**Kick-off: arc welding robot for the hire fleet**

Our customer hires out welding cells to fabrication shops. It needs a floor-mounted six-axis arc welding robot arm, complete with wire feeder and torch. Plan for 400 a year. Cells move every few weeks and operators are often new, so expect crashes, rough lifting and hurried hook-ups.

**Work**
- Payload 6 kg, with its centre up to 100 mm in front of the tool flange and 50 mm off the flange's axis.
- Reach 1389 mm, from the first axis to the wrist centre.
- At least 300 degrees of swing about the upright axis, to serve a station on either side. The wrist bends at least 120 degrees each way from straight.
- Three main axes at 110 deg/s or more, wrist axes at 150 deg/s or more.
- Repeatability within 0.1 mm either way.
- Two-shift duty: the motors must hold the loaded arm at full stretch within their continuous rating.

**Fits**
- Four M16 floor bolts on a 300 mm square. The foot stands on a plinth 400 mm wide; connections may overhang at the rear.
- Tool flange to ISO 9409-1-40-4-M6.
- Standard 350 A air-cooled robot torch with an 18 mm round body and a Euro central plug.
- Wire on 300 mm reels to EN ISO 544, up to 18 kg.
- Motor drives and welding source stand in separate cabinets.

**Hire use**
- At most 220 kg with feeder and torch but no wire, lifted in one piece by a 250 kg hoist.
- Running into an end stop at full speed must not damage a main casting. Repair is by spare parts, on site.
- The power and signal leads can't be swapped by mistake.
- A changed torch returns to its taught point.
- Welding current must not find a way through the arm.
- Indoors, among spatter and grinding dust.

# The design

**Where the weight may go**

The reach fixes the skeleton. I put J2 170 mm ahead of J1, make the lower arm 560 mm between axes, set the forearm axis 155 mm above J3 and put the wrist centre 640 mm out. That gives 170 + 560 + √(155² + 640²) = 1388.5 mm, which rounds to the 1389 asked.

The hard static case is J2 with everything stretched level. My mass estimates are: lower arm 31 kg at 0.27 m, elbow with feeder 27 kg at 0.64 m, forearm 11 kg at 0.96 m, wrist and torch 5 kg at 1.25 m, and the 6 kg load at 1.43 m. The sum is 51 kg m, or 500 N m. A 6 N m motor through 121:1 at 80 % efficiency gives 581 N m continuously, which leaves J2 81 N m before the harness.

This settles the wire. The feeder belongs near the torch, because long wire runs feed badly, so it stands on a tray over the elbow. An 18 kg reel up there would add 18 × 9.81 × 0.56 = 99 N m and take J2 past its rating. The reel therefore hangs on the turntable, and its wire goes up in a conduit.

For J3 I consider a parallel linkage with its motor at the shoulder. It would spare J2 about 40 N m (7.2 kg of motor and reducer at 0.56 m), but a linkage can't fold through the 233 degrees I want at the elbow. The motor goes to the elbow. J3 needs about 160 N m with the forearm at its worst slope, and has 2.4 × 121 × 0.8 = 232.

The lower arm stands on one side only. A fork would need a second bearing at each end and would take the place of the J2 and J3 motors, which lie on their axes. The price is twist: about 49 kg hangs 137 mm beside the arm's middle, or 66 N m. In the closed box section it makes only 66 000 / (2 × 118 × 61 × 6) = 0.8 N/mm² of shear.

**Joints and castings**

J1 and J2 each have a 1.5 kW motor and a two-stage cycloidal reducer; J3 has the same layout in a smaller size. Their own angular contact bearings carry the links, so I need no separate main bearings. At J1 the motor stands on the axis. A hollow reducer would let the cables through the middle but needs an offset motor and another gear stage. Instead the harness lies in a rolling loop of 129 mm radius round the reducer, inside the drum.

Base and turntable are grey iron, since their weight loads no motor at rest. The lower arm is ductile iron. Elbow and forearm are A356 aluminium, because their weight loads J2 and J3 all day. All are sand castings: 400 a year is too few for die-casting tools of this size, and weldments would want long jigging and stress relief. The process asks for draft, cores held by real openings, and 3 mm of stock on the main machined faces. Both reducer seats of the lower arm are cut in one set-up, which keeps J2 and J3 parallel.

Tray, feeder chassis and reel holder are steel sheet, cut and folded. The hood and door of the feeder are punched, because they have louvres. Small round pieces are turned, and the wrist body is milled from 6061 block.

**Driving a wrist that must stay small**

The load is 6 kg at √(210² + 50²) = 216 mm from the J5 axis, or 12.7 N m. With the wrist's own weight I count 16 N m. J5 has a 100 W motor, a belt and a 100:1 strain wave gear: 0.32 × 100 × 0.65 = 21 N m. J4 sees the same 16 N m when the wrist is bent square and has 33. J6 needs 3 and has 10.

The J5 and J6 motors are 100 mm long behind their mounting faces. On the wrist axis each would add about 100 mm to the forearm's 120 mm width. So they lie across the forearm, 165 and 240 mm back, and drive toothed belts under two side covers. J6 goes on through a mitre pair inside the wrist. J6 thus turns with J5, which the controller must correct.

The wrist's leads coil round a hollow J4 shaft, enter it through a window and run down its middle. The coil takes up J4's 180 degrees each way like a clock spring.

The fork is 122 mm deep. At 135 degrees of bend, the torch's insulating disc and mount then clear its root by about 4 mm.

**Spatter, current and careless hands**

The torch clamp grips live brass, so everything from the clamp to the mount is live. A 16 mm disc of glass-cloth phenolic laminate separates it from the flange, and no screw crosses the disc. The reel hub is of insulating plastic and the feed drive stands on an insulating foot. A silicone boot closes the turntable's roof round the J1 motor.

A pin in the torch clamp enters a hole in the torch, so a new torch goes back to the same place. The power inlet is a size 24B with pins, the signal inlet a size 16B with sockets; neither lead fits the other's inlet.

Each main axis meets polyurethane about 2 degrees past its range. At J1 I choose what breaks: a mild steel dog with a 10 mm tongue. The stop block's two M8 screws yield at about 2 × 39.5 × 9 / 19.5 = 36 kN; I estimate that the tongue gives way at 19 to 27 kN. At J3 the stop is a hardened 16 mm pin, pressed 51 mm into the elbow. The lower arm's flank meets it like a wedge, so its boss is 40 mm wide and tied to the junction box's pad.

For lifting there are two eyes on the turntable and a hole in the elbow's web, used with the arm folded.

**Putting it together**

The turntable is built with its J1 reducer and motor, then set on the base and bolted from below. The J2 drive and the lower arm follow. The elbow is built aside; a 56-pole plug under its junction box parts the leads of J3 to J6. The wrist is built into the forearm, which then goes on with twelve screws. The belt covers close after the motors are plugged in.

For service, the J1 to J3 motors draw out with their input gears, whose 24 mm teeth pass the seals. Pin or gauge holes on every axis reset the encoders.

**Against the brief**

- Payload: met on continuous torque at every axis but J2, which waits for weighing. Stiffness is to be tested.
- Reach: met, 1388.5 mm before rounding.
- Swing: met, 340 degrees. Wrist bend: met, 135 degrees each way, but near the ends J6 must turn the torch aside.
- Speed: met. At rated motor speed J1 and J2 give 250 rad/s / 121 = 118 deg/s and J3 more; J5, the slowest wrist axis, is set to 170. The full 130 deg/s of J1 and J2 needs their motors above rated speed.
- Repeatability: to be tested. There are no encoders on the outputs, so reducer play and belt stretch count in full. At 1.43 m J2 may err by 0.24 arc minutes, so its maker's figure is needed first.
- Two-shift holding: not shown until weighed. J2 needs 500 of 581 N m and under 30 more for the harness (5 kg at 0.6 m at most), which leaves 9 % on guessed masses. If that goes, J2 needs a larger motor, and above the reducer's 600 N m a larger reducer too. Heating is to be tested.
- Foot: met, 340 mm wide on the 300 mm bolt square.
- Flange, torch and reel fits: met, with four M6 on 40 mm, an 18 mm clamp and Euro socket, and a 50 mm hub.
- Mass: 197 kg by estimate, to be weighed. The hang on the hoist is to be tried.
- End stops: to be tested. J3 is the doubtful one, as I estimate 24 kN on that pin in a full-speed blow, and it sits in cast aluminium. The hole's mouth sees 24 000 / (16 × 51) × (4 + 6 × 12.5 / 51) = 161 N/mm², about the yield of sand-cast A356-T6, so a part must be added that gives way first. The J2 blow, which castings take 95 or 130 mm along the arm from the axis, is still to be worked out.
- Leads that can't be swapped, and torch return: met by form; the torch's return error is to be measured.
- Insulation: to be tested. The flange screws' heads lie only 1.4 mm below the live mount, though in closed pockets. The live bushes lie open about 4 mm from the flange's rim, where dust can bridge them; their recesses must be filled.
- Spatter and dust: to be tested.

Some tight places stay open. Both outer conduit loops bend at little more than 60 mm radius, to be checked against the least that moving conduit and leads allow. The wrist's coil has about 5 mm to spare at either end of J4. Four forearm screws need a short or angled driver. The torch has no breakaway joint, so a hard crash bends its neck. The buyer must be asked whether a spare neck will do or a breakaway joint is needed.

design.py (build123d, millimetres) builds the pieces and their assembly, and ends with product, the parts list, where each made piece names the folder of its shop programs. Part 1 of 4:

FILE: design.py
"""Six-axis arc welding robot: 6 kg payload, 1389 mm reach, with wire feeder and torch."""
import math
from functools import cache
from typing import NamedTuple

from build123d import *


# ---------------------------------------------------------------- axes and pose
SHOULDER_X, SHOULDER_Z = 170, 480  # J2 from J1 and from the floor
ARM_LENGTH = 560  # J2 to J3
ELBOW_RISE = 155  # J3 to J4
FOREARM_LENGTH = 640  # J3 to the wrist centre, along J4
FLANGE_REACH = 110  # wrist centre to the tool flange
LEAN = 44
ARM_INNER_Y = -100  # inner face of the lower arm
HOUSING_Y = -97  # faces of turntable and elbow beside it
ARM_HUB_R, ARM_TIP_R, ARM_WAIST, ARM_BLEND = 97, 65, 63, 300  # the lower arm's outline
J2_BACK, J2_FORWARD = 85, 120  # from upright
J3_UP, J3_DOWN = 150, 83  # from square
OVERRUN = 2  # J1, J2 and J3 meet their buffers so many degrees past the ends of their ranges

STOCK = 3  # on the machined faces of castings
DRAFT = 1.2
PITCH = {3: 0.5, 4: 0.7, 5: 0.8, 6: 1, 8: 1.25, 10: 1.5}
CLEAR = {3: 3.4, 4: 4.5, 5: 5.5, 6: 6.6, 8: 9, 10: 11}
HEAD = {3: 5.5, 4: 7, 5: 8.5, 6: 10, 8: 13}  # ISO 4762
KEY = {3: 2.5, 4: 3, 5: 4, 6: 5, 8: 6}
SINK = {3: 6.5, 4: 8, 5: 9.5, 6: 11, 8: 14}
CLINCH_HOLE = 5.4  # for an M4 self-clinching nut
KEY_LENGTH, KEY_WIDTH, KEY_DEPTH = 10, 2, 1.2  # DIN 6885 A, for an 8 mm shaft
SLIP = 0.02  # off a spigot that centres in an H7 seat
PLAY = 0.1  # off a spigot that only guides a flange, which its screws hold
TIGHT = 0.02  # between a bearing's ring and the seat that it is pressed into
FLOAT = 0.5  # end play of a dowel, and of a bearing that shares its shaft with a reducer's crossed rollers
WAYS = {"+X": (1, 0, 0), "-X": (-1, 0, 0), "+Y": (0, 1, 0), "-Y": (0, -1, 0), "+Z": (0, 0, 1), "-Z": (0, 0, -1)}
UP = (Align.CENTER, Align.CENTER, Align.MIN)
HERE = Location()


def sin(degrees):
    return math.sin(math.radians(degrees))


def cos(degrees):
    return math.cos(math.radians(degrees))


def on(way, x=0, y=0, z=0):
    """A place on a face that looks that way."""
    return Plane((x, y, z), x_dir=(0, 1, 0) if way[1] == "X" else (1, 0, 0), z_dir=WAYS[way]).location


def up(place, height):
    return place * Pos(0, 0, height)


def flip(place):
    return place * Rot(180, 0, 0)


def ring(place, circle, count, start=0):
    return [place * Rot(0, 0, start + 360 * k / count) * Pos(circle / 2, 0, 0) for k in range(count)]


def corners(place, length, width):
    return [place * Pos(u * length / 2, v * width / 2, 0) for u, v in ((1, 1), (-1, 1), (-1, -1), (1, -1))]


def polar(place, radius, angle):
    return place * Rot(0, 0, angle) * Pos(radius, 0, 0)


def pair(place, apart):
    return [place * Pos(u * apart / 2, 0, 0) for u in (1, -1)]


def lifted(places, height):
    return [up(place, height) for place in places]


ELBOW_X, ELBOW_Z = SHOULDER_X - ARM_LENGTH * sin(LEAN), SHOULDER_Z + ARM_LENGTH * cos(LEAN)
ARM = Plane((SHOULDER_X, ARM_INNER_Y, SHOULDER_Z), x_dir=(-sin(LEAN), 0, cos(LEAN)), z_dir=(0, -1, 0)).location
ELBOW = Pos(ELBOW_X, 0, ELBOW_Z)
FOREARM = ELBOW * Pos(FOREARM_LENGTH, 0, ELBOW_RISE)  # origin at the wrist centre
WRIST = FOREARM * Rot(0, 180, 0)  # z toward the tool flange
TOOL = FOREARM * Pos(0, 0, -FLANGE_REACH)


# ---------------------------------------------------------------- shapes that recur
def spun(profile, place=HERE):
    """A body of revolution through (radius, height) points."""
    with BuildPart() as body:
        with BuildSketch(Plane.XZ):
            Polygon(*profile, align=None)
        revolve(axis=Axis.Z)
    return place * body.part


def stepped(*steps):
    """The (radius, height) points of a row of (diameter, from, to) steps; a fourth and fifth size chamfer its ends."""
    points = []
    for d, low, high, *ends in steps:
        a, b = (*ends, 0, 0)[:2]
        points += [(d / 2 - a, low), (d / 2, low + abs(a))] if a else [(d / 2, low)]
        points += [(d / 2, high - abs(b)), (d / 2 - b, high)] if b else [(d / 2, high)]
    return points


def turned(outside, inside=(), place=HERE):
    """A round piece from its outside and inside steps; a negative chamfer opens a bore's mouth."""
    out = stepped(*outside)
    bore = stepped(*inside) if inside else [(0, out[0][1]), (0, out[-1][1])]
    return spun(out + bore[::-1], place)


def slab(place, outline, height, corner=0, taper=0):
    """An outline with rounded corners, drawn along a place's z."""
    with BuildPart() as body:
        with BuildSketch() as section:
            Polygon(*outline, align=None)
            if corner:
                fillet(section.vertices(), corner)
        extrude(amount=height, taper=taper)
    return place * body.part


def oblong(x0, x1, y0, y1):
    return [(x0, y0), (x1, y0), (x1, y1), (x0, y1)]


def block(x0, x1, y0, y1, z0, z1, corner=0, taper=0):
    return slab(Pos(0, 0, z0), oblong(x0, x1, y0, y1), z1 - z0, corner, taper)


def blend_in(shape, radius):
    """Adds a shape to the part that is being built, with a cove where the two meet."""
    add(shape)
    fillet(edges(Select.NEW), radius)


# ---------------------------------------------------------------- machined features
class Cut(NamedTuple):
    """A feature at each of its spots; a spot's z looks out of the metal."""
    kind: str
    spots: list
    size: object  # a diameter, or length, width and corner radius
    depth: float
    rough: float = 0  # diameter that is open before the cut
    through: bool = False
    pitch: float = 0
    lead: float = 0  # chamfer at the mouth


def drilled(spots, d, depth):
    return Cut("drill", spots, d, depth, through=True)


def reamed(spots, d, depth, through=False):
    return Cut("ream", spots, d, depth, through=through)


def zero_hole(spot):
    return Cut("pin", [spot], 4, 5)


def tapped(spots, m, depth, through=False, pitch=0):
    return Cut("tap", spots, m, depth, through=through, pitch=pitch or PITCH[m])


def sunk(spots, d, depth):
    return Cut("sink", spots, d, depth)


def countersunk(spots, d):
    return Cut("cone", spots, d, d / 2)


def bored(spot, d, depth, rough=0, lead=0, through=False):
    return Cut("bore", [spot], d, depth, rough, through, lead=lead)


def faced(spot, size, rough=0, stock=STOCK):
    return Cut("face", [spot], size, stock, rough)


def back_faced(spot, d, inner, stock):
    return Cut("back", [spot], d, stock, inner)


def pocketed(spots, size, depth):
    return Cut("pocket", spots, size, depth)


def notched(spots, width, reach, depth):
    """A screw's seat in a slope, milled open along each spot's x."""
    return Cut("notch", [spot * Pos(reach / 2, 0) for spot in spots], (reach + width, width, width / 2), depth)


def key_seats(spots):
    return Cut("keyseat", spots, (KEY_LENGTH, KEY_WIDTH), KEY_DEPTH)


def tap_drill(cut):
    """Diameter and full depth of the hole under a thread."""
    return round((cut.size - cut.pitch) * 20 + 0.01) / 20, cut.depth + (0 if cut.through else 3 * cut.pitch)


def drill_point(d):
    return d / 2 / math.tan(math.radians(70))


def cutter(cut):
    """The metal that one feature takes away."""
    if cut.kind in ("keyseat", "notch"):
        with BuildPart() as seat:
            with BuildSketch():
                SlotOverall(*cut.size[:2])
            extrude(amount=-cut.depth)
        return seat.part
    if isinstance(cut.size, tuple):
        length, width, corner = cut.size
        low, high = (0, cut.depth + 1) if cut.kind == "face" else (-cut.depth, 0)
        return block(-length / 2, length / 2, -width / 2, width / 2, low, high, corner)
    r = cut.size / 2
    if cut.kind == "face":
        return spun(oblong(0, r, 0, cut.depth + 1))
    if cut.kind == "back":
        return spun(oblong(cut.rough / 2, r, -cut.depth, 0))
    if cut.kind == "cone":
        return spun([(0, 0), (r, 0), (0, -r)])
    if cut.kind in ("tap", "ream") and not cut.through:
        core, depth = tap_drill(cut) if cut.kind == "tap" else (cut.size - 0.2, cut.depth + 1.5)
        return spun([(0, 0), (r, 0), (r, -cut.depth), (core / 2, -cut.depth), (core / 2, -depth), (0, -depth - drill_point(core))])
    mouth = [(r + cut.lead, 0), (r, -cut.lead)] if cut.lead else [(r, 0)]
    return spun([(0, 0), *mouth, (r, -cut.depth), (0, -cut.depth)])


def machine(cuts):
    """Takes the features out of the part that is being built."""
    for cut in cuts:
        tool = cutter(cut)
        add([spot * tool for spot in cut.spots], mode=Mode.SUBTRACT)


def threads(spots, m, depth, pitch=0, male=False):
    return [{"male": male, "d": m, "pitch": pitch or PITCH[m], "from": xyz(s.position), "to": xyz(up(s, -depth).position)} for s in spots]


def xyz(vector):
    return [round(v, 4) for v in vector]


# ---------------------------------------------------------------- folded sheet
class Leaf(NamedTuple):
    """A flange, folded up from the edge a to b of an earlier leaf (0: the floor), which lies to the left of that edge."""
    parent: int
    a: tuple
    b: tuple
    angle: float
    length: float
    corner: float = 0


class Sheet(NamedTuple):
    thickness: float
    radius: float
    place: Location  # the floor's underside
    outline: list
    leaves: tuple = ()
    corner: float = 0


def hinge(leaf):
    """A leaf's edge in its parent: x along the edge from b to a, y away from the parent."""
    return Pos(*leaf.b, 0) * Rot(0, 0, math.degrees(math.atan2(leaf.a[1] - leaf.b[1], leaf.a[0] - leaf.b[0])))


def bend_axis(sheet, leaf):
    return sheet.thickness + sheet.radius if leaf.angle > 0 else -sheet.radius


def leaf_places(sheet):
    places = [sheet.place]
    for leaf in sheet.leaves:
        height = bend_axis(sheet, leaf)
        places.append(places[leaf.parent] * hinge(leaf) * Pos(0, 0, height) * Rot(leaf.angle, 0, 0) * Pos(0, 0, -height))
    return places


def leaf_face(leaf):
    with BuildSketch() as face:
        Rectangle(math.dist(leaf.a, leaf.b), leaf.length, align=(Align.MIN, Align.MIN))
        if leaf.corner:
            fillet(face.vertices().group_by(Axis.Y)[-1], leaf.corner)
    return face.sketch


def folded(sheet):
    places = leaf_places(sheet)
    with BuildPart() as body:
        add(slab(sheet.place, sheet.outline, sheet.thickness, sheet.corner))
        for leaf, place in zip(sheet.leaves, places[1:]):
            edge, width = places[leaf.parent] * hinge(leaf), math.dist(leaf.a, leaf.b)
            root = Face(Wire.make_polygon([(0, 0, 0), (width, 0, 0), (width, 0, sheet.thickness), (0, 0, sheet.thickness)]))
            add(edge * Solid.revolve(root, abs(leaf.angle), Axis((0, 0, bend_axis(sheet, leaf)), (leaf.angle, 0, 0))))
            add(place * Solid.extrude(leaf_face(leaf).face(), (0, 0, sheet.thickness)))
    return body.part


def sheet_piece(sheet, cuts):
    with BuildPart() as piece:
        add(folded(sheet))
        machine(cuts)
    return piece.part


# ---------------------------------------------------------------- screws, bearings, seals
def socket(height, across, depth):
    with BuildPart() as key:
        with BuildSketch(Plane.XY.offset(height)):
            RegularPolygon(across / 2, 6, major_radius=False)
        extrude(amount=-depth)
    return key.part


@cache
def make_cap_screw(m, length):
    with BuildPart() as screw:
        add(turned([(m, -length, 0, 0.1 * m), (HEAD[m], 0, m, 0, 0.1 * m)]))
        add(socket(m, KEY[m], 0.55 * m), mode=Mode.SUBTRACT)
    return screw.part


@cache
def make_pan_screw(length):  # ISO 7045 M4
    with BuildPart() as screw:
        add(spun([(0, -length), (1.55, -length), (2, 0.5 - length), (2, 0), (4, 0), (4, 1.4), (3.4, 2.4), (2.4, 3.1), (0, 3.1)]))
        with Locations((0, 0, 3.1)):
            Box(4, 0.9, 3.4, mode=Mode.SUBTRACT)
            Box(0.9, 4, 3.4, mode=Mode.SUBTRACT)
    return screw.part


@cache
def make_flat_screw(length):  # ISO 10642 M4
    with BuildPart() as screw:
        add(spun([(0, -length), (1.6, -length), (2, 0.4 - length), (2, -2.48), (4.48, 0), (0, 0)]))
        add(socket(0, 2.5, 1.8), mode=Mode.SUBTRACT)
    return screw.part


def make_set_screw(m, length):  # ISO 4026
    with BuildPart() as screw:
        add(turned([(m, -length, 0, 0.12 * m)]))
        add(socket(0, m / 2, 0.5 * m), mode=Mode.SUBTRACT)
    return screw.part


def make_washer(bore, outside, thickness):  # ISO 7089
    return turned([(outside, 0, thickness)], [(bore, 0, thickness)])


def make_thin_nut(m, across, height):  # ISO 4035
    with BuildPart() as nut:
        add(socket(height, across, height))
        bevel = min(0.08 * across, height / 4)
        add(turned([(1.16 * across, 0, height, bevel, bevel)], [(m, 0, height)]), mode=Mode.INTERSECT)
    return nut.part


def make_lock_nut():  # ISO 7040 M8
    with BuildPart() as nut:
        add(make_thin_nut(8, 13, 6.8))
        add(spun([(4, 6.8), (6.1, 6.8), (5.2, 9.2), (4, 9.2)]))
    return nut.part


TOOTHED_WASHERS = {4: (4.3, 8, 0.5), 6: (6.4, 11, 0.7)}  # DIN 6798 A: bore, outside, thickness
WEDGE_WASHERS = {4: (4.4, 7.6, 1.8), 5: (5.4, 9, 1.8), 8: (8.7, 13.5, 2.5)}  # DIN 25201-4, each a bonded pair
TOOTHED_WASHER = TOOTHED_WASHERS[6][2]


def make_toothed_washer(bore, outside, thickness):  # pressed flat
    with BuildPart() as washer:
        with BuildSketch():
            Circle(outside / 2)
            Circle(bore / 2, mode=Mode.SUBTRACT)
            with PolarLocations(outside / 2, 12):
                Rectangle(2, 0.6, mode=Mode.SUBTRACT)
        extrude(amount=thickness)
    return washer.part


def make_key():
    with BuildPart() as key:
        with BuildSketch():
            SlotOverall(KEY_LENGTH, KEY_WIDTH)
        extrude(amount=KEY_WIDTH)
        chamfer(key.edges().group_by(Axis.Z)[0] + key.edges().group_by(Axis.Z)[-1], 0.2)
    return key.part


def make_clinch_nut():
    return turned([(CLINCH_HOLE, -0.9, 0), (7.9, 0, 2)], [(4, -0.9, 2)])


def make_o_ring(bore, cord):
    with BuildPart() as seal:
        Torus((bore + cord) / 2, cord / 2)
    return seal.part


@cache
def make_dowel(d, length):
    return turned([(d, 0, length, 0.1 * d, 0.1 * d)])


def make_diamond_pin(d, shank, head):
    """The round shank is pressed in; the head bears on two narrow lands across y, so it clocks a piece and leaves its centring to the spigot."""
    land, waist = d / 10, d / 3
    with BuildPart() as pin:
        add(turned([(d - SLIP, shank, shank + head, 0, 0.1 * d)]))
        add(slab(HERE, [(waist, 0), (land, d / 2), (-land, d / 2), (-waist, 0), (-land, -d / 2), (land, -d / 2)], shank + head), mode=Mode.INTERSECT)
        add(turned([(d + TIGHT, 0, shank, 0.1 * d)]))
    return pin.part


class Bearing(NamedTuple):
    bore: float
    outside: float
    width: float
    balls: int
    floats: bool = False  # the outer ring may slide in its seat; the balls are drawn with the ring that is held


def bearing_ring(bearing, outer):
    middle, ball = (bearing.bore + bearing.outside) / 2, (bearing.outside - bearing.bore) / 4
    low, high = (middle + 0.7 * ball, bearing.outside) if outer else (bearing.bore, middle - 0.7 * ball)
    with BuildPart() as race:
        add(turned([(high, 0, bearing.width, 0.3, 0.3)], [(low, 0, bearing.width, -0.3, -0.3)]))
        with Locations((0, 0, bearing.width / 2)):
            if outer != bearing.floats:
                with PolarLocations(middle / 2, bearing.balls):
                    Sphere(ball / 2)
            else:
                Torus(middle / 2, ball / 2 + 0.05, mode=Mode.SUBTRACT)
    return race.part


def make_lip_seal(shaft, outside, width):
    r, h = shaft / 2, (outside - shaft) / 2
    section = [(0.93, 0), (1, 0.1), (1, 0.9), (0.93, 1), (0.74, 1), (0.74, 0.28), (0.3, 0.28), (0.3, 0.95), (0.18, 0.95), (0, 0.72), (0.14, 0.28), (0.14, 0)]
    return spun([(r + a * h, b * width) for a, b in section])


# ---------------------------------------------------------------- servo motors: z = 0 is the flange's face, the shaft looks up
class Motor(NamedTuple):
    frame: float
    flange: float
    pilot: float
    pilot_height: float
    circle: float
    screw: int
    shaft: float
    shaft_length: float
    stator: float  # lengths of the three sections
    brake: float
    encoder: float
    plug: float
    key: float  # 0: a seat for a loose key, and a flat for a set screw
    end_screw: int


LARGE_MOTOR = Motor(130, 14, 110, 5, 145, 8, 22, 45, 125, 45, 32, 22, 6, 6)  # J1 and J2
ELBOW_MOTOR = Motor(80, 8, 70, 3, 90, 5, 19, 35, 118, 46, 26, 16, 6, 5)
ROLL_MOTOR = Motor(60, 7, 50, 3, 70, 4, 14, 30, 62, 30, 19, 12, 5, 0)
WRIST_MOTOR = Motor(40, 5, 30, 2.5, 46, 3, 8, 20, 50, 28, 22, 10, 0, 0)  # J5 and J6
FLAT = 0.6  # depth of the flat on an 8 mm shaft


def motor_radius(motor):
    return motor.circle / 2 - HEAD[motor.screw] / 2 - max(0.75, motor.frame / 40)


def motor_holes(motor, place):
    return ring(place, motor.circle, 4, 45)


def motor_plug(motor, signal):
    """The mouth of the power plug on the stator or of the signal plug on the encoder; both look toward the flange."""
    z = -motor.stator - motor.brake - 2 if signal else motor.plug + 2 - motor.stator
    return Pos(motor_radius(motor) + motor.plug / 2, (0.55 if signal else -0.55) * motor.plug, z)


def plug_block(motor, signal):
    x, y, z = motor_plug(motor, signal).position
    half = motor.plug / 2
    return block(0.7 * motor_radius(motor), x + half, y - half, y + half, z - motor.plug, z, half / 2)


def finned(motor, low, high):
    with BuildPart() as shell:
        with BuildSketch(Plane.XY.offset(low)):
            Circle(motor_radius(motor))
            if motor.frame > 60:
                with PolarLocations(motor_radius(motor), 28):
                    Rectangle(motor.frame / 13, motor.frame / 22, mode=Mode.SUBTRACT)
        extrude(amount=high - low)
    return shell.part


def make_motor_stator(motor):
    with BuildPart() as stator:
        with BuildSketch() as flange:
            Rectangle(motor.frame, motor.frame)
            chamfer(flange.vertices(), motor.frame / 12)
        extrude(amount=-motor.flange)
        add(turned([(motor.pilot - SLIP, 0, motor.pilot_height, 0, 0.5)]))
        add(finned(motor, -motor.stator, -motor.flange))
        add(plug_block(motor, False))
        add(turned([(motor.shaft + 0.1, -motor.stator, 8 - motor.stator), (motor.frame / 2 + 1, 8 - motor.stator, -motor.flange - 4),
                    (motor.shaft + 0.1, -motor.flange - 4, motor.pilot_height)]), mode=Mode.SUBTRACT)
        machine([drilled(motor_holes(motor, HERE), CLEAR[motor.screw], motor.flange)])
    return stator.part


def make_motor_brake(motor):
    low = -motor.stator - motor.brake
    with BuildPart() as brake:
        add(finned(motor, low, -motor.stator))
        add(turned([(motor.shaft + 1, low, -motor.stator - 12), (0.7 * motor.frame + 1, -motor.stator - 12, -motor.stator - 6),
                    (motor.shaft + 1, -motor.stator - 6, -motor.stator)]), mode=Mode.SUBTRACT)
    return brake.part


def make_motor_encoder(motor):
    high = -motor.stator - motor.brake
    with BuildPart() as encoder:
        add(turned([(1.7 * motor_radius(motor), high - motor.encoder, high, motor.frame / 20)]))
        add(plug_block(motor, True))
        add(turned([(motor.frame / 2, high - 14, high)]), mode=Mode.SUBTRACT)
    return encoder.part


def shaft_flat(low, high):
    return block(4 - FLAT, 5, -4, 4, low, high)


def key_place(z):
    """On an 8 mm shaft, opposite its flat."""
    return Pos(0, 0, z) * Rot(0, -90, 0) * Pos(0, 0, 4)


def hub_keyway(low, high):
    return block(-5, 0, -KEY_WIDTH / 2 - 0.005, KEY_WIDTH / 2 + 0.005, low, high)


MOTOR_KEY = key_place(12)


def make_motor_rotor(motor):
    tail, s = -motor.stator - motor.brake, motor.stator
    with BuildPart() as rotor:  # code disc, brake disc, magnets, shaft
        add(turned([(0.4 * motor.frame, tail - 10, tail - 8), (motor.shaft, tail - 8, -s - 11.7), (0.7 * motor.frame, -s - 11.7, -s - 6.3), (motor.shaft, -s - 6.3, 8.3 - s),
                    (motor.frame / 2, 8.3 - s, -motor.flange - 4.3), (motor.shaft, -motor.flange - 4.3, motor.shaft_length, 0, 0.5)]))
        if motor.key:
            add(block(0, motor.shaft / 2 + 2, -motor.key / 2, motor.key / 2, 10, motor.shaft_length - 2))
        else:
            add(shaft_flat(motor.pilot_height + 1, motor.shaft_length), mode=Mode.SUBTRACT)
            machine([key_seats([MOTOR_KEY])])
        if motor.end_screw:
            machine([sunk([Pos(0, 0, motor.shaft_length)], motor.end_screw, 18)])
    return rotor.part


def keyed_bore(motor, place):
    """The room for a motor's shaft and key; place is the motor's flange."""
    with BuildPart() as bore:
        Cylinder(motor.shaft / 2 + 0.005, motor.shaft_length, align=UP)
        add(block(0, motor.shaft / 2 + 2.3, -motor.key / 2 - 0.01, motor.key / 2 + 0.01, 0, motor.shaft_length))
    return place * bore.part


# ---------------------------------------------------------------- two-stage cycloidal reducers: z = 0 is the case's seat, the carrier looks up
class Cycloidal(NamedTuple):
    flange: float
    thickness: float
    body: float
    rear: float
    out: float  # the carrier's face
    circle: float
    screw: int
    carrier: float
    carrier_rings: tuple  # circle, count, first angle
    motor: Motor
    motor_face: float  # below the seat
    sleeve: float  # of the input gear, where the seal runs
    seal: float
    room: float  # for grease, in the housing
    dowel_radius: float  # on the carrier
    dowel_depth: float  # in each of the two pieces; the dowels are as thick as the screws


LARGE_GEAR = Cycloidal(184, 22, 150, 22, 48, 168, 8, 132, ((114, 18, 0), (84, 6, 30)), LARGE_MOTOR, 76, 40, 62, 120, 42, 10)  # J1 and J2
ELBOW_GEAR = Cycloidal(134, 18, 108, 20, 40, 121, 6, 92, ((74, 12, 15),), ELBOW_MOTOR, 107, 30, 47, 84, 26, 8)
CYCLOIDAL_RATIO = 121
CARRIER_PROUD, PILOT_DEPTH, MOTOR_WALL, SEAL_WIDTH, INPUT_GEAR = 4, 3, 18, 7, 24
FACE_RING, FACE_RING_SEAT = (35, 2.5), (40, 1.9)  # the O-ring that shuts a carrier's bore, squeezed by 24 %, and its recess


def case_holes(gear, place):
    return ring(place, gear.circle, 12, 15)


def carrier_holes(gear, place):
    return [spot for circle, count, start in gear.carrier_rings for spot in ring(place, circle, count, start)]


def case_dowel(gear, place):
    return polar(place, gear.circle / 2, 0)


def carrier_dowel(gear, place):
    return polar(place, gear.dowel_radius, 240)


def motor_place(gear):
    return Pos(0, 0, -gear.motor_face)


def end_screw_seat(gear):
    return up(motor_place(gear), gear.motor.shaft_length + 32)


def make_cycloidal_case(gear):
    front, body = gear.out - CARRIER_PROUD, gear.body - SLIP
    with BuildPart() as case:  # the ridge inside is the ring of pins, between the two main bearings
        add(turned([(body, -gear.rear, -12.7, 1), (gear.body - 3.2, -12.7, -10), (body, -10, 0), (gear.flange, 0, gear.thickness, 0.5, 0.5), (body, gear.thickness, front, 0, 1)],
                   [(gear.carrier + 0.1, -gear.rear, -2), (gear.carrier - 14, -2, 20), (gear.carrier + 0.1, 20, front)]))
        machine([drilled(case_holes(gear, Pos(0, 0, gear.thickness)), CLEAR[gear.screw], gear.thickness), drilled([case_dowel(gear, on("-Z"))], gear.screw, gear.thickness)])
    return case.part


def make_cycloidal_o_ring(gear):
    with BuildPart() as seal:
        with Locations((0, 0, -11.35)):
            Torus(gear.body / 2 - 0.6, 1)
    return seal.part


def make_cycloidal_carrier(gear):
    with BuildPart() as carrier:
        add(turned([(gear.carrier - SLIP, 1 - gear.rear, -2.1), (gear.carrier - 15, -2.1, 20.1), (gear.carrier - SLIP, 20.1, gear.out, 0, 0.8)],
                   [(INPUT_GEAR + 0.2, 1 - gear.rear, gear.out)]))
        machine([sunk(carrier_holes(gear, Pos(0, 0, gear.out)), gear.screw, 18), sunk([carrier_dowel(gear, Pos(0, 0, gear.out))], gear.screw, gear.dowel_depth + FLOAT)])
    return carrier.part


def make_cycloidal_input(gear):
    low, screw = gear.motor.pilot_height + 1 - gear.motor_face, gear.motor.end_screw
    shoulder, seat = gear.motor.shaft_length + 6 - gear.motor_face, end_screw_seat(gear).position.Z
    with BuildPart() as shaft:  # its teeth are at the tip, and pass the seal when the motor is drawn out
        add(turned([(gear.sleeve, low, shoulder, 1, 1), (INPUT_GEAR, shoulder, 14, 0, 1)], [(CLEAR[screw], low, seat), (SINK[screw], seat, 14)]))
        add(keyed_bore(gear.motor, motor_place(gear)), mode=Mode.SUBTRACT)
    return shaft.part


def gear_room(gear, seat, mouth):
    """What a core leaves open in a cycloidal reducer's housing, from the motor's side to mouth above the seat."""
    wall, body = MOTOR_WALL - gear.motor_face, gear.body - 2 * STOCK
    recess = gear.motor.pilot_height - 1 - gear.motor_face
    steps = [(gear.motor.pilot - 2 * STOCK, -gear.motor_face - STOCK - 2, recess), (gear.sleeve + 6, recess, wall), (gear.room, wall, 1 - gear.rear)]
    if mouth:
        return turned(steps + [(body, 1 - gear.rear, STOCK), (gear.flange + 2 - 2 * STOCK, STOCK, mouth + STOCK + 2)], place=seat)
    return turned(steps + [(body, 1 - gear.rear, STOCK + 2)], place=seat)


def gear_seat_cuts(gear, seat):
    back, motor = flip(seat * motor_place(gear)), gear.motor
    return [
        bored(seat, gear.body, gear.rear + 2, gear.room - 4, lead=1),
        tapped(case_holes(gear, seat), gear.screw, max(2 * gear.screw, 14)),
        reamed([case_dowel(gear, seat)], gear.screw, gear.dowel_depth + FLOAT),
        bored(back, motor.pilot, motor.pilot_height + 1, gear.sleeve + 6, lead=0.5),
        bored(up(back, -motor.pilot_height - 1), gear.seal, SEAL_WIDTH + 0.5, gear.sleeve + 6, lead=0.5),
        tapped(motor_holes(motor, back), motor.screw, max(2 * motor.screw, 14)),
    ]


def seal_place(gear):
    return up(motor_place(gear), gear.motor.pilot_height + 1.5)


# ---------------------------------------------------------------- strain wave units on crossed roller bearings: z = 0 is the seat, the output looks up
class StrainWave(NamedTuple):
    flange: float
    thickness: float
    body: float
    out: float
    circle: float
    screw: int
    output: float
    output_circle: float
    output_screw: int
    output_count: int
    centre: float  # pilot bore in the output
    ratio: int
    dowel_radius: float  # on the output
    bearing: Bearing  # of the input, in the housing's cap
    shoulder: float = 0  # the input shaft's shoulder and its tip, behind the cap
    stub: float = 0
    sink: float = 0  # of the case's screws


ROLL_GEAR = StrainWave(93, 12, 72, 26, 82, 5, 56, 32, 6, 8, 14, 80, 23.5, Bearing(25, 37, 7, 14))  # size 20
BEND_GEAR = StrainWave(79, 10, 63, 22, 71, 4, 48, 27, 5, 6, 10, 100, 20.5, Bearing(10, 19, 5, 9), 1, 18, 1)  # size 17
TWIST_GEAR = BEND_GEAR._replace(output_circle=17, output_screw=4, ratio=50, shoulder=5, stub=28, sink=0)  # ordered with a bolt circle that fits the tool flange's recess
WAVE_CAP, WAVE_CAM, WAVE_DOWEL, WAVE_DOWEL_DEPTH = 2, (-5, 3), 4, 5
NOSE_BEARING = Bearing(6, 13, 5, 8)  # carries the input's other end, in the output


def wave_holes(gear, place):
    return ring(place, gear.circle, 6, 30)


def output_holes(gear, place):
    return ring(place, gear.output_circle, gear.output_count)


def output_dowel(gear, place):
    return polar(place, gear.dowel_radius, 180 / gear.output_count)


def wave_dowel_hole(spot):
    return reamed([spot], WAVE_DOWEL, WAVE_DOWEL_DEPTH + 0.5)


def wave_bearings(gear, outer):
    """The rings of the two bearings on which the input runs."""
    return [Pos(0, 0, z) * bearing_ring(bearing, outer) for bearing, z in ((gear.bearing, -gear.thickness - 1), (NOSE_BEARING, gear.out - 15))]


def wave_key(gear):
    return key_place(-gear.thickness - WAVE_CAP - gear.shoulder - 8)


def make_wave_housing(gear):
    rear, front, lid = -gear.thickness, gear.out - CARRIER_PROUD, WAVE_CAM[0] - 1
    with BuildPart() as housing:
        add(turned([(gear.output - SLIP, rear - WAVE_CAP, rear, 0.4), (gear.flange, rear, 0, 0.4, 0.4), (gear.body - SLIP, 0, front, 0, 0.8)],
                   [(gear.bearing.bore + 0.5, rear - WAVE_CAP, rear - 1.2), (gear.bearing.outside - 2, rear - 1.2, rear - 1), (gear.bearing.outside, rear - 1, lid),
                    (gear.output + 0.1, lid, front - 9), (gear.output + 7, front - 9, front - 3), (gear.output + 0.1, front - 3, front)]))
        add(wave_bearings(gear, True)[0])
        machine([drilled(wave_holes(gear, HERE), CLEAR[gear.screw], gear.thickness), drilled([case_dowel(gear, HERE)], WAVE_DOWEL, gear.thickness)])
        if gear.sink:
            machine([sunk(wave_holes(gear, on("-Z", z=rear)), 7.4, gear.sink)])
    return housing.part


def make_wave_output(gear):
    rear, front, d, face = WAVE_CAM[0] - 0.5, gear.out - CARRIER_PROUD, gear.output - SLIP, Pos(0, 0, gear.out)
    with BuildPart() as cup:  # the flexspline's cup on the crossed roller bearing's inner ring
        add(turned([(d, rear, front - 8.9), (gear.output + 6.8, front - 8.9, front - 3.1), (d, front - 3.1, gear.out, 0, 0.5)],
                   [(gear.output - 2, rear, gear.out - 15), (NOSE_BEARING.outside, gear.out - 15, gear.out - 10), (10, gear.out - 10, gear.out - 9.5), (0, gear.out - 9.5, gear.out - 6),
                    (gear.centre, gear.out - 6, gear.out, 0, -0.4)]))
        add(wave_bearings(gear, True)[1])
        machine([sunk(output_holes(gear, face), gear.output_screw, 2 * gear.output_screw + 1), sunk([output_dowel(gear, face)], WAVE_DOWEL, WAVE_DOWEL_DEPTH + 0.5)])
    return cup.part


ROLL_ADAPTER = 14  # between the J4 gear and its motor
ROLL_MOTOR_AT = Pos(0, 0, -ROLL_GEAR.thickness - ROLL_ADAPTER)


def make_wave_generator(gear):
    cap, (low, high), bore = -gear.thickness - WAVE_CAP, WAVE_CAM, gear.bearing.bore
    nose = [(gear.output - 2.2, low, high), (8, gear.out - 16, gear.out - 15), (NOSE_BEARING.bore, gear.out - 15, gear.out - 10)]
    with BuildPart() as generator:
        if gear is ROLL_GEAR:  # the motor's keyed shaft slides into it
            add(turned([(bore, cap - 4, low, 0.5), nose[0], (24, high, gear.out - 16), *nose[1:]]))
            add(keyed_bore(ROLL_MOTOR, ROLL_MOTOR_AT), mode=Mode.SUBTRACT)
        else:
            add(turned([(8, cap - gear.stub, cap - gear.shoulder, 0.4), (bore, cap - gear.shoulder, low), nose[0], (12, high, gear.out - 16), *nose[1:]]))
            add(shaft_flat(cap - gear.stub, cap - gear.shoulder - 0.5), mode=Mode.SUBTRACT)
            machine([key_seats([wave_key(gear)])])
        add(wave_bearings(gear, False))
    return generator.part


# ---------------------------------------------------------------- base
FOOT, FOOT_PAD, FOOT_HEIGHT, FOOT_HOLES = 340, 100, 20, 300  # four 18 mm holes for M16 on a 300 mm square
DRUM_R, DRUM_TOP, BASE_WALL, BASE_PARTING = 165, 195, 10, 19
BOX_REAR, BOX_HALF, BOX_TOP = -258, 105, 175
J1_CARRIER_Z, CARRIER_GRIP = 110, 16
J1_SEAT = on("-Z", z=J1_CARRIER_Z + LARGE_GEAR.out)
PEDESTAL = on("+Z", z=J1_CARRIER_Z + PILOT_DEPTH)
CEILING = on("-Z", z=J1_CARRIER_Z - CARRIER_GRIP)
BOX_FACE = on("-X", BOX_REAR, 0, (FOOT_HEIGHT + BOX_TOP) / 2)
BOX_HOLES, BOX_CORNER = (186, 133), 26
BOX_SCREWS = corners(BOX_FACE, *BOX_HOLES)
STOP_PAD, STOP_WIDTH, STOP_SLOT, STOP_SCREWS = on("+Z", -220, 0, 180), 18, 4, 24
STOP_SEAT = up(STOP_PAD, -STOP_SLOT)  # the stop block stands in a slot, whose walls take the blow
# Each axis has a reamed hole in both of its links; a pin through both, or a gauge across them at J4 and J6, sets its encoder's zero
J1_ZERO = polar(HERE, 176, 200)
PLUG_THREAD = dict(m=10, pitch=1)  # DIN 908 M10x1; each cycloidal reducer has a grease port on either side
PAD_R = 82  # a flat on the pedestal that faces the connector box, for the J1 grease inlet
J1_GREASE = Rot(0, 0, 190) * on("+X", PAD_R, 0, 102)
HARNESS_R, HARNESS_END, CLIP_BORE, CLIP_TAB = 129, 145, 32, 26  # the loop round the J1 reducer, the angle at which its ends are clipped, and their clips
DRUM_FLOOR = 18
BASE_CLIP = Rot(0, 0, HARNESS_END) * Pos(HARNESS_R - CLIP_TAB, 0, DRUM_FLOOR)
EARTH_AT, EARTH_FACE = polar(Pos(0, 0, DRUM_FLOOR + 4), 116, 205), 18  # a boss, spot-faced and left bare
DRAIN = polar(Pos(0, 0, DRUM_FLOOR), 120, 270)
J1_DOWEL = flip(carrier_dowel(LARGE_GEAR, up(J1_SEAT, LARGE_GEAR.out)))

BASE_CUTS = [
    *[faced(spot, (FOOT_PAD + 4, FOOT_PAD + 4, 0)) for spot in corners(on("-Z"), FOOT - FOOT_PAD, FOOT - FOOT_PAD)],
    bored(up(CEILING, STOCK), 131, STOCK),
    faced(on("+Z", z=DRUM_TOP), 2 * DRUM_R + 2, 296),
    faced(PEDESTAL, 160),
    faced(STOP_PAD, (54, 56, 0)),
    pocketed([STOP_PAD], (62, STOP_WIDTH + 0.1, 5), STOP_SLOT),
    bored(PEDESTAL, LARGE_GEAR.carrier, PILOT_DEPTH, lead=0.8),
    bored(up(PEDESTAL, -PILOT_DEPTH), *FACE_RING_SEAT),
    sunk([up(PEDESTAL, -PILOT_DEPTH)], 12, 11.5),
    drilled(carrier_holes(LARGE_GEAR, up(PEDESTAL, -PILOT_DEPTH)), CLEAR[8], CARRIER_GRIP),
    drilled(corners(on("-Z"), FOOT_HOLES, FOOT_HOLES), 18, FOOT_HEIGHT),
    reamed([J1_DOWEL], 8, LARGE_GEAR.dowel_depth + FLOAT),
    reamed([up(J1_ZERO, BOX_TOP)], 6, 7),
    tapped(pair(STOP_SEAT, STOP_SCREWS), 8, 14, through=True),
    sunk([up(EARTH_AT, 2)], EARTH_FACE, 2),
    faced(BOX_FACE, (2 * BOX_HALF + 4, BOX_TOP - FOOT_HEIGHT + 6, 0), stock=5),
]
BASE_JIG_CUTS = [
    tapped(BOX_SCREWS, 6, 14),
    tapped([BASE_CLIP], 6, DRUM_FLOOR, through=True),
    tapped([EARTH_AT], 6, 11),
    drilled([DRAIN], 8, DRUM_FLOOR),
    tapped([J1_GREASE], depth=10, **PLUG_THREAD),
    drilled([up(J1_GREASE, -12)], 6, PAD_R - 16),
]


@cache
def base_outside():
    parting, rear = Pos(0, 0, BASE_PARTING), BOX_REAR - 5
    box = [(rear, -BOX_HALF), (-189, -BOX_HALF), (-167, -83), (-120, -83), (-120, 83), (-167, 83), (-189, BOX_HALF), (rear, BOX_HALF)]
    plate, pad = oblong(5 - FOOT / 2, FOOT / 2 - 5, 4 - FOOT / 2, FOOT / 2 - 4), oblong(-FOOT_PAD / 2, FOOT_PAD / 2, -FOOT_PAD / 2, FOOT_PAD / 2)
    with BuildPart() as base:
        for spot, outline, corner, low in ((parting, plate, 20, 6), *[(spot, pad, 14, -STOCK) for spot in corners(parting, FOOT - FOOT_PAD, FOOT - FOOT_PAD)]):
            add(slab(flip(spot), outline, BASE_PARTING - low, corner, DRAFT))
            add(slab(spot, outline, FOOT_HEIGHT - BASE_PARTING, corner, 30))
        add(spun([(0, BASE_PARTING), (DRUM_R - 0.5, BASE_PARTING), (DRUM_R - 4, DRUM_TOP + STOCK), (0, DRUM_TOP + STOCK)]))
        add(slab(parting, box, BOX_TOP - BASE_PARTING, 5, 1))
        fillet([e for e in base.edges(Select.NEW) if e.center().Z > FOOT_HEIGHT + 1], 6)
        add(slab(Pos(STOP_PAD.position.X, 0, BOX_TOP), oblong(-24, 24, -25, 25), STOP_PAD.position.Z + STOCK - BOX_TOP, 4, 2))
    return base.part


@cache
def base_rooms():
    """The drum with the connector box, and the hollow under the pedestal."""
    top, inner, ceiling = PEDESTAL.position.Z + STOCK, DRUM_R - BASE_WALL, CEILING.position.Z - STOCK
    with BuildPart() as drum:
        add(spun([(0, top), (76, top), (79, DRUM_FLOOR + 6), (85, DRUM_FLOOR), (inner - 7, DRUM_FLOOR), (inner - 1, DRUM_FLOOR + 6), (inner - 4, DRUM_TOP + STOCK + 2), (0, DRUM_TOP + STOCK + 2)]))
        add(slab(up(BOX_FACE, 8), oblong(-92, 92, -65, 65), -66, BOX_CORNER))
        add(slab(BOX_FACE, oblong(-71, 71, -65, 65), -135, BOX_CORNER))
        add([slab(J1_GREASE, oblong(-10, 10, -90, 10), -12, 4), spun([(0, -4), (9.5, -4), (8.5, 2), (0, 2)], EARTH_AT)], mode=Mode.SUBTRACT)
    return drum.part, spun([(0, 4), (70, 4), (67.5, ceiling), (0, ceiling)])


def make_base():
    with BuildPart() as base:
        add(base_outside())
        add(list(base_rooms()), mode=Mode.SUBTRACT)
        machine(BASE_CUTS + BASE_JIG_CUTS)
    return base.part


# A buffer is a pad of polyurethane on a steel plate, which countersunk screws hold
class Buffer(NamedTuple):
    length: float
    width: float
    height: float
    screws: tuple  # their places across it


J1_BUFFER, J2_BUFFER, BUFFER_PLATE = Buffer(46, 30, 12, (-8, 8)), Buffer(40, 22, 14, (0,)), 3


def buffer_screws(buffer, place):
    return [place * Pos(0, y) for y in buffer.screws]


def make_buffer_plate(buffer):
    face = buffer_screws(buffer, Pos(0, 0, BUFFER_PLATE))
    with BuildPart() as plate:
        Box(buffer.length, buffer.width, BUFFER_PLATE, align=UP)
        chamfer(plate.edges().filter_by(Axis.Y).group_by(Axis.Z)[0], 2)
        machine([drilled(face, CLEAR[4], BUFFER_PLATE), countersunk(face, 8.96)])
    return plate.part


def make_buffer_pad(buffer):
    with BuildPart() as pad:
        with Locations((0, 0, BUFFER_PLATE)):
            Box(buffer.length, buffer.width, buffer.height - BUFFER_PLATE, align=UP)
        fillet(pad.edges().group_by(Axis.Z)[-1], 1.5)
        machine([drilled(buffer_screws(buffer, Pos(0, 0, buffer.height)), 9.2, buffer.height)])
    return pad.part


STOP_BLOCK_OUTLINE, STOP_BLOCK_HEIGHT = oblong(-J1_BUFFER.length / 2, J1_BUFFER.length / 2, -STOP_WIDTH / 2, STOP_WIDTH / 2), 37
STOP_BLOCK_SEATS = pair(Pos(0, 0, STOP_BLOCK_HEIGHT - 10), STOP_SCREWS)
J1_BUFFERS = [on(way, 0, side * STOP_WIDTH / 2, 21) for way, side in (("-Y", -1), ("+Y", 1))]
STOP_BLOCK_CUTS = [sunk(lifted(STOP_BLOCK_SEATS, 10), SINK[8], 10), drilled(STOP_BLOCK_SEATS, CLEAR[8], STOP_BLOCK_HEIGHT - 10)]
STOP_BLOCK_JIG_CUTS = [tapped(buffer_screws(J1_BUFFER, J1_BUFFERS[0]), 4, STOP_WIDTH, through=True)]


def make_stop_block():
    with BuildPart() as stop:
        add(slab(HERE, STOP_BLOCK_OUTLINE, STOP_BLOCK_HEIGHT, 1))
        machine(STOP_BLOCK_CUTS + STOP_BLOCK_JIG_CUTS)
    return stop.part


# The plate carries the two heavy connectors, the air inlet and the battery board
class Inlet(NamedTuple):
    place: Location
    window: tuple
    screws: tuple
    grid: tuple  # of its contacts: the two pitches and the two counts
    pins: bool


PLATE_T, GASKET_T, GASKET_SQUEEZED, GASKET_WINDOW = 4, 1.5, 1.2, oblong(-92, 92, -68, 68)
CONNECTOR_PLATE = Sheet(PLATE_T, PLATE_T, HERE, oblong(-102, 102, -76, 76), corner=6)
PLATE_AT = up(BOX_FACE, GASKET_SQUEEZED)
# Size 24B with pins for the power, size 16B with sockets for the signals: neither lead fits the other's inlet
POWER = Inlet(Pos(-15, 0, PLATE_T), (35, 112, 2), (32, 130), (7, 8, 4, 12), True)
SIGNAL = Inlet(Pos(45, 0, PLATE_T), (35, 82, 2), (32, 103), (4.6, 5.4, 6, 12), False)
AIR_INLET = Pos(81, 0, PLATE_T)
INLET_SCREWS = [spot for inlet in (POWER, SIGNAL) for spot in corners(inlet.place, *inlet.screws)]
BOARD_SIZE, BOARD_SCREWS, BOARD_THICKNESS, SPACER = (38, 96), (28, 86), 1.6, 8
CELL_HOLDERS, HOLDER_PEGS = [(x, -18) for x in (-9, 9)], ((-6, 2.75), (6, 49.23))  # two AA holders, from their plus pins
BOARD_FOOT = flip(Pos(-64, 0, 0))
CONNECTOR_PLATE_CUTS = [
    drilled(corners(Pos(0, 0, PLATE_T), *BOX_HOLES), CLEAR[6], PLATE_T),
    *[pocketed([inlet.place], inlet.window, PLATE_T) for inlet in (POWER, SIGNAL)],
    tapped(INLET_SCREWS, 4, PLATE_T, through=True),
    tapped(corners(BOARD_FOOT, *BOARD_SCREWS), 3, PLATE_T, through=True),
    tapped([AIR_INLET], 10, PLATE_T, through=True, pitch=1),
]


def make_connector_plate():
    return sheet_piece(CONNECTOR_PLATE, CONNECTOR_PLATE_CUTS)


def make_connector_gasket():
    with BuildPart() as gasket:
        add(slab(HERE, CONNECTOR_PLATE.outline, GASKET_T, CONNECTOR_PLATE.corner))
        add(slab(HERE, GASKET_WINDOW, GASKET_T, BOX_CORNER), mode=Mode.SUBTRACT)
        machine([drilled(corners(Pos(0, 0, GASKET_T), *BOX_HOLES), CLEAR[6], GASKET_T)])
    return gasket.part


def make_heavy_connector(inlet):
    half = inlet.window[1] / 2
    with BuildPart() as connector:
        add(block(-21.5, 21.5, -inlet.screws[1] / 2 - 5, inlet.screws[1] / 2 + 5, 0, 4, 4))
        add(block(-21, 21, -half - 4, half + 4, 4, 24, 5))
        add(block(-17, 17, 1 - half, half - 1, -14, 0, 3))
        add(block(-17, 17, -half, half, 14, 24, 3), mode=Mode.SUBTRACT)
        if not inlet.pins:
            add(block(-15, 15, 6 - half, half - 6, 14, 22, 2))
        with Locations((0, 0, 14)):
            with GridLocations(*inlet.grid):
                Box(2, 2, 8, align=UP, mode=Mode.ADD if inlet.pins else Mode.SUBTRACT)
        machine([drilled(corners(Pos(0, 0, 4), *inlet.screws), CLEAR[4], 4)])
    return connector.part


def make_battery_board():
    with BuildPart() as board:
        with BuildSketch():
            Rectangle(*BOARD_SIZE)
            with GridLocations(*BOARD_SCREWS, 2, 2):
                Circle(1.6, mode=Mode.SUBTRACT)
            with Locations(*CELL_HOLDERS), Locations(*HOLDER_PEGS):
                Circle(1.32, mode=Mode.SUBTRACT)
        extrude(amount=BOARD_THICKNESS)
    return board.part


def make_harness_clip(bore, tab, screw):
    """z = 0 is the tab's seat, and the origin its hole."""
    half = screw + 2
    with BuildPart() as clip:
        add(turned([(bore + 5, -half, half)], [(bore, -half, half)], on("+Y", tab, 0, bore / 2 + 3)))
        add(block(-screw - 1, tab, -half, half, 0, 2, 2))
        machine([drilled([Pos(0, 0, 2)], CLEAR[screw], 2)])
    return clip.part


LUG_T = 0.8


def make_earth_lug():
    with BuildPart() as lug:
        with BuildSketch():
            Circle(6)
            Rectangle(11, 3.4, align=(Align.MIN, Align.CENTER))
            Circle(3.2, mode=Mode.SUBTRACT)
        extrude(amount=LUG_T)
        add(turned([(4, 0, 5)], [(2.4, 0, 5)], on("+X", 10, 0, 2.1)))
    return lug.part


def make_spacer():
    with BuildPart() as spacer:
        add(socket(SPACER, 5.5, SPACER))
        add(turned([(3, -PLATE_T, 0, 0.3)]))
        machine([sunk([Pos(0, 0, SPACER)], 3, 6)])
    return spacer.part


# ---------------------------------------------------------------- turntable
RIM_R, RIM_LOW, RIM_HIGH, FLOOR_TOP = 187, 198, 221, 212
RIM_GROOVE, INDEX_ANGLE, INDEX_SIZE = 210, 269, (14, 5.5, 0.8)  # the groove's height; the index plate lies under it
TUB_R, CHEEK, TUB_WALL, ROOF_TOP, ROOF_REAR = 163, 122, 10, 413, 335
NECK_CENTRES = ((0, -10, 255), (94, -78, 420))
J2_SEAT = on("-Y", SHOULDER_X, -66, SHOULDER_Z)
J1_MOTOR_FACE, J2_MOTOR_FACE = flip(J1_SEAT * motor_place(LARGE_GEAR)), flip(J2_SEAT * motor_place(LARGE_GEAR))
J2_MOUTH = J2_SEAT.position.Y - HOUSING_Y
SHOULDER_R, LEDGE_LOW = 106, 349
WEDGE = [(-88, 243), (29, 243), (70, 290), (2, 358), (-78, 311)]
WEDGE_ROOM = [(-79, 251), (25, 251), (59, 290), (1, 348), (-71, 306)]
WEDGE_FACE = on("-Y", y=-174)
WEDGE_SCREWS = [WEDGE_FACE * Pos(x, z) for x, z in ((1, 346), (57, 290), (24, 253), (-74, 255))]
WEDGE_VENT = Pos(-43, -166, 331.6) * Rot(0, -30.4, 0)  # a screw shuts the hole through which the core was vented
WEDGE_OUTLET = Pos(36, -148, 324) * Rot(0, 45, 0)
CONDUIT, CONDUIT_BORE = 40, 32
WEDGE_OUTLET_SCREWS = (54, 32)
# The robot is lifted folded, with the lower arm 17 degrees back of upright, by both eyes and by the hole in the elbow's web
EYE_SEATS = [on("+Z", -22, -76, 432), on("+Z", 4, 112, 432)]
EYE_BOSSES = [oblong(-17, 17, -21, 9), oblong(-17, 17, -12, 12)]
ROOF_OPENING, ROOF_SLOPE = oblong(-100, 68, -67, 100), [(-25, 395), (-118, ROOF_REAR)]


def buffer_seat(along, lean):
    """Under the lower arm's flank, so far from J2, where the arm leans so far forward; the buffer on it meets the flank squarely."""
    side = math.copysign(1, lean)
    slope = math.degrees(math.asin((math.sqrt((ARM_HUB_R + ARM_BLEND) ** 2 - (ARM_WAIST + ARM_BLEND) ** 2) - along) / ARM_BLEND))
    flank = Pos(side * (ARM_WAIST + ARM_BLEND * (1 - cos(slope))), 0, along) * Rot(0, -side * (90 + slope), 0)
    return up(Pos(SHOULDER_X, J2_BUFFER.width / 2 - CHEEK, SHOULDER_Z) * Rot(0, lean, 0) * flank, -J2_BUFFER.height)


# The buffers are placed from the ends of the range; each lies in a notch, which takes the thrust off its screw
J2_BUFFERS = [buffer_seat(130, -J2_BACK - OVERRUN), buffer_seat(95, J2_FORWARD + OVERRUN)]
BUFFER_NOTCHES = [seat * on("-Y", 0, -J2_BUFFER.width / 2, 10) for seat in J2_BUFFERS]
J2_GREASE = Pos(SHOULDER_X, -26, SHOULDER_Z) * Rot(0, 42, 0) * Pos(0, 0, 102)
HOLDER_PAD = on("+Y", 18, CHEEK + 3, 340)
HOLDER_SCREWS = corners(HOLDER_PAD, 50, 36)
J1_OUTLET = on("+Z", -74, 0, FLOOR_TOP + 10)  # for grease, beside the motor
DOG_LENGTH, DOG_WIDTH, DOG_THICKNESS, DOG_CORNER, DOG_SUNK = 70, 18, 15, 4.5, 5  # it is let so deep into the rim
DOG_AT = on("-Z", 176, 0, RIM_LOW + DOG_SUNK)
DOG_SCREWS = pair(Rot(0, 0, 90), 26)
DOG_GRIP = RIM_HIGH - DOG_AT.position.Z
TURNTABLE_CLIP = flip(Rot(0, 0, HARNESS_END) * Pos(HARNESS_R - CLIP_TAB, 0, RIM_LOW))
J2_ZERO_R = 122  # the pin goes in with the lower arm upright

ZERO_TAB = on("-Y", SHOULDER_X, HOUSING_Y, SHOULDER_Z + J2_ZERO_R)
BOOT_T, BOOT_SLOPE = 3, math.degrees(math.atan2(ROOF_SLOPE[0][1] - ROOF_SLOPE[1][1], ROOF_SLOPE[0][0] - ROOF_SLOPE[1][0]))
ON_SLOPE = Pos(ROOF_SLOPE[1][0], 0, ROOF_REAR) * Rot(0, -BOOT_SLOPE, 0)
BOOT_SCREWS = [on("+Z", 46, y, ROOF_TOP) for y in (-74, 107)] + [ON_SLOPE * Pos(30, y) for y in (-74, 107)]

TURNTABLE_CUTS = [
    faced(J1_SEAT, 196, 140),
    faced(J1_MOTOR_FACE, (131, 131, 25), 104),
    *gear_seat_cuts(LARGE_GEAR, J1_SEAT),
    faced(up(J2_SEAT, J2_MOUTH), 2 * SHOULDER_R + 2, 176),
    bored(up(J2_SEAT, J2_MOUTH), LARGE_GEAR.flange + 2, J2_MOUTH, 140, lead=1),
    faced(J2_MOTOR_FACE, 174, 104),
    *gear_seat_cuts(LARGE_GEAR, J2_SEAT),
    faced(WEDGE_FACE * Pos(-9, 300.5), (162, 119, 0), stock=RIM_R + WEDGE_FACE.position.Y),
    tapped(WEDGE_SCREWS, 4, 10),
    reamed([ZERO_TAB], 6, 14, through=True),
    pocketed(BUFFER_NOTCHES, (J2_BUFFER.length + 0.2, 20, 3), J2_BUFFER.width + 0.5),
    pocketed([DOG_AT * Pos(DOG_CORNER, 0, DOG_SUNK)], (DOG_WIDTH + 2 * DOG_CORNER + PLAY, DOG_LENGTH + PLAY, DOG_CORNER), DOG_SUNK),
    drilled([DOG_AT * spot for spot in DOG_SCREWS], CLEAR[8], DOG_GRIP),
    reamed([flip(up(J1_ZERO, RIM_LOW))], 6, RIM_HIGH - RIM_LOW, through=True),
    faced(HOLDER_PAD, (78, 64, 0)),
    tapped(HOLDER_SCREWS, 8, TUB_WALL + 3, through=True),
]
TURNTABLE_JIG_CUTS = [
    tapped(EYE_SEATS, 10, 21),
    tapped(J2_BUFFERS, 4, 9),
    tapped(BOOT_SCREWS, 4, TUB_WALL + 2, through=True),
    tapped([WEDGE_VENT], 4, 9, through=True),
    tapped([J1_OUTLET], depth=12, through=True, **PLUG_THREAD),
    tapped([TURNTABLE_CLIP], 6, FLOOR_TOP - RIM_LOW, through=True),
    tapped(corners(WEDGE_OUTLET, *WEDGE_OUTLET_SCREWS), 4, 8, through=True),
    drilled([J2_GREASE], 9, 44),
    tapped([J2_GREASE], depth=12, through=True, **PLUG_THREAD),
]


def roof(inset, low):
    """The turntable's body from the side."""
    (x, z), (rear_x, rear_z) = ROOF_SLOPE
    return [(-200, low), (290, low), (290, ROOF_TOP - inset), (inset + x, ROOF_TOP - inset), (inset + x, z - inset), (inset / 3 + rear_x, rear_z - inset), (-200, rear_z - inset)]


def tub(inset):
    """The turntable's body: a drum and a neck that leans to the shoulder, between two flat cheeks and under a sloping roof."""
    low = FLOOR_TOP if inset else RIM_LOW + 2
    ledge = [(52 - inset, ROOF_TOP + 9 - inset / 2), (120 - inset, 360 - inset), (165 - inset, LEDGE_LOW - 1.8 * inset), (300, LEDGE_LOW - 1.8 * inset), (300, 450), (52 - inset, 450)]
    with BuildPart() as body:
        for (x, y, z), r in zip(NECK_CENTRES, (150 - inset, 166 - 1.2 * inset)):
            with BuildSketch(Plane.XY.offset(z)):
                with Locations((x, y)):
                    Circle(r)
        loft(ruled=True)
        with Locations((0, 0, RIM_LOW)):
            Cylinder(TUB_R - inset, ROOF_TOP + 12 - RIM_LOW, align=UP)
        fillet(body.edges(Select.NEW).filter_by(GeomType.BSPLINE), 25 + inset)
        add(slab(on("-Y", y=CHEEK - inset), roof(inset, low), 2 * (CHEEK - inset), 10), mode=Mode.INTERSECT)
        cheeks = [e for e in body.edges() if abs(e.center().Y) > CHEEK - inset - 0.1 and e.center().Z > low + 1]
        if not inset:
            fillet(cheeks + [e for e in body.edges().filter_by(GeomType.CIRCLE) if e.center().X < -130 and e.center().Z > low + 1], 7)
        add(slab(on("-Y", y=HOUSING_Y + inset), ledge, 40, 10), mode=Mode.SUBTRACT)  # the lower arm swings here
        add(slab(on("-Y", y=CHEEK + 5), oblong(72 - inset, 320, 372 - inset, 450), CHEEK - 3 + inset, 12), mode=Mode.SUBTRACT)  # under the J2 motor
        if inset:
            add(block(10, 70, -CHEEK, -95, ROOF_TOP - 20, ROOF_TOP), mode=Mode.SUBTRACT)  # metal under the rear buffer
    return body.part


def shoulder():
    """The J2 reducer's housing."""
    back = -LARGE_GEAR.motor_face - STOCK
    with BuildPart() as housing:
        add(spun([(0, back), (86, back), (86, back + 18), (SHOULDER_R, -4), (SHOULDER_R, J2_MOUTH + STOCK), (0, J2_MOUTH + STOCK)], J2_SEAT))
        fillet(housing.edges().filter_by(GeomType.CIRCLE).sort_by(Axis.Y)[1:3], 30)
    return housing.part


def eye_bosses():
    return [slab(seat, outline, -58, 4) for seat, outline in zip(EYE_SEATS, EYE_BOSSES)]


@cache
def turntable_outside():
    hub = J1_SEAT.position.Z - STOCK
    with BuildPart() as table:
        with BuildSketch(Plane.XZ) as rim:
            Polygon((0, hub), (94, hub), (95.5, RIM_LOW), (RIM_R, RIM_LOW), (RIM_R, RIM_HIGH), (0, RIM_HIGH), align=None)
            fillet([v for v in rim.vertices() if v.X == RIM_R], 4)
            with Locations((RIM_R + 0.5, RIM_GROOVE)):
                Circle(2, mode=Mode.SUBTRACT)
        revolve(axis=Axis.Z)
        blend_in(tub(0), 5)
        add(block(-183, -150, -41, 41, FLOOR_TOP, 285, 6))  # rear lug
        add(block(-181, -146, -39, 39, 285, ROOF_REAR, 6))
        add(slab(on("-Y", y=12 - CHEEK), WEDGE, 12 - CHEEK + RIM_R, 5))  # cast level with the rim, to lie on
        add(slab(up(HOLDER_PAD, -12), oblong(-37, 37, -30, 30), 12 + STOCK, 8))
        add([shoulder(), *eye_bosses()])
        add(slab(J2_BUFFERS[1] * on("-Y", y=19), [(-50, -40), (-33, -82), (27, -12), (27, 4), (-27, 4)], 19 + J2_BUFFER.width / 2, 3))  # carries the forward buffer
        add(slab(ZERO_TAB, oblong(-21, 21, -24, 13), -14, 4))
        add(turned([(22, -16, 0)], place=J2_GREASE))
    return table.part


@cache
def turntable_rooms():
    """The body's hollow with its openings, and the rooms of the two reducers."""
    with BuildPart() as room:
        add(tub(TUB_WALL))
        add(slab(Pos(0, 0, 300), ROOF_OPENING, 140, 14))  # the J1 motor stands in here
        add(block(-150, -108, -36, 36, RIM_LOW - 6, RIM_HIGH + 1, 18))  # the harness rises here
        with BuildPart():
            add(slab(on("-Y", y=-100), WEDGE_ROOM, 92, 4))
            add([turned([(13, -54, 20)], place=spot) for spot in WEDGE_SCREWS], mode=Mode.SUBTRACT)
        add(turned([(CONDUIT_BORE, -10, 6)], place=WEDGE_OUTLET))
        add([block(-65, 65, -65, 65, FLOOR_TOP - 1, J1_MOTOR_FACE.position.Z + STOCK, 25), turned([(22, -11, 0)], place=J1_OUTLET), shoulder(), *eye_bosses()], mode=Mode.SUBTRACT)
        add([gear_room(LARGE_GEAR, J1_SEAT, 0), slab(up(J1_OUTLET, -12), oblong(-6, 24, -6, 6), -16, 5)])
    return room.part, gear_room(LARGE_GEAR, J2_SEAT, J2_MOUTH)


def make_turntable():
    with BuildPart() as table:
        add(turntable_outside())
        add(list(turntable_rooms()), mode=Mode.SUBTRACT)
        machine(TURNTABLE_CUTS + TURNTABLE_JIG_CUTS)
    return table.part


def make_index_plate():
    """Bent to the rim, with one tick."""
    length, height, thickness = INDEX_SIZE
    low = RIM_GROOVE - 2.3 - height
    with BuildPart() as plate:
        add(turned([(2 * (RIM_R + thickness), low, low + height)], [(2 * RIM_R, low, low + height)]))
        add(block(0, 2 * RIM_R, -length / 2, length / 2, low, low + height), mode=Mode.INTERSECT)
        add(block(RIM_R + thickness - 0.3, 2 * RIM_R, -0.25, 0.25, low, low + height), mode=Mode.SUBTRACT)
    return plate.part


WEDGE_COVER = Sheet(2, 2, HERE, WEDGE, corner=5)
WEDGE_COVER_CUTS = [drilled([WEDGE_FACE.inverse() * up(spot, 2) for spot in WEDGE_SCREWS], CLEAR[4], 2)]


def make_wedge_cover():
    return sheet_piece(WEDGE_COVER, WEDGE_COVER_CUTS)


# The boot shuts the roof round the J1 motor against spatter and dust; the J2 motor's two leads pass through it
BOOT_OUTLINE, BOOT_LOW = oblong(-112, 72, -81, 114), 300
BOOT_SKIRT, BOOT_DOME = (63.5, 406), (54, 37, 439)  # inside: radius and top over the brake; radius, length toward the plug and top over the encoder
BOOT_LEADS = [(43, 88), (57, 84)]
POWER_LEAD, SIGNAL_LEAD = 8.5, 5


def under_boot(lift):
    """The roof and the dome over the motor: the boot's underside, or with lift its top."""
    r, length, top = BOOT_DOME
    with BuildPart() as body:
        with BuildSketch(Plane.XZ) as side:
            Polygon(*roof(0, BOOT_LOW), align=None)
            fillet(side.vertices(), 10)
            offset(amount=lift)
        extrude(amount=CHEEK + 20, both=True)
        add(turned([(2 * (BOOT_SKIRT[0] + lift), BOOT_LOW, BOOT_SKIRT[1] + lift, 0, 0.6 * lift)]))
        with BuildPart() as dome:
            with BuildSketch(Plane.XY.offset(BOOT_LOW)):
                with Locations((0, length / 2)):
                    SlotCenterToCenter(length, 2 * (r + lift), rotation=90)
            extrude(amount=top + lift - BOOT_LOW)
            fillet(dome.edges().group_by(Axis.Z)[-1], 4 + lift)
    return body.part


def boot_moulding():
    with BuildPart() as boot:
        add(under_boot(BOOT_T))
        add(slab(Pos(0, 0, BOOT_LOW), BOOT_OUTLINE, 150, 14), mode=Mode.INTERSECT)
        add([under_boot(0), *eye_bosses()], mode=Mode.SUBTRACT)
        machine([drilled([Pos(*spot, ROOF_TOP + BOOT_T)], d, BOOT_T) for spot, d in zip(BOOT_LEADS, (POWER_LEAD, SIGNAL_LEAD))])
    return boot.part


BOOT_BUSH, BOOT_SQUEEZED = 6, 2.7  # the screws are tightened on flanged bushes, over which the rubber is stretched
BOOT_CUTS = [drilled(lifted(BOOT_SCREWS, BOOT_T), BOOT_BUSH - 0.4, BOOT_T)]


def make_boot_bush():
    return turned([(BOOT_BUSH, 0, BOOT_SQUEEZED, 0.3), (12, BOOT_SQUEEZED, BOOT_SQUEEZED + 1)], [(4.3, 0, BOOT_SQUEEZED + 1)])


def make_motor_boot():
    with BuildPart() as boot:
        add(boot_moulding())
        machine(BOOT_CUTS)
    return boot.part


# The J1 dog lies in a pocket under the rim, whose walls take the blow, and meets the buffers on the stop block; a blow at full speed bends its tongue, and it is then renewed
DOG_TONGUE, DOG_REACH = 10, 32  # the tongue is soft and narrow, so that it gives way before the block's screws do
DOG_HALF = [(-DOG_WIDTH / 2, DOG_LENGTH / 2), (DOG_WIDTH / 2, DOG_LENGTH / 2), (DOG_WIDTH / 2, DOG_TONGUE / 2), (DOG_REACH, DOG_TONGUE / 2)]
DOG_OUTLINE = [(x, -y) for x, y in DOG_HALF] + DOG_HALF[::-1]
DOG_SEATS = lifted(DOG_SCREWS, DOG_THICKNESS - 8.5)
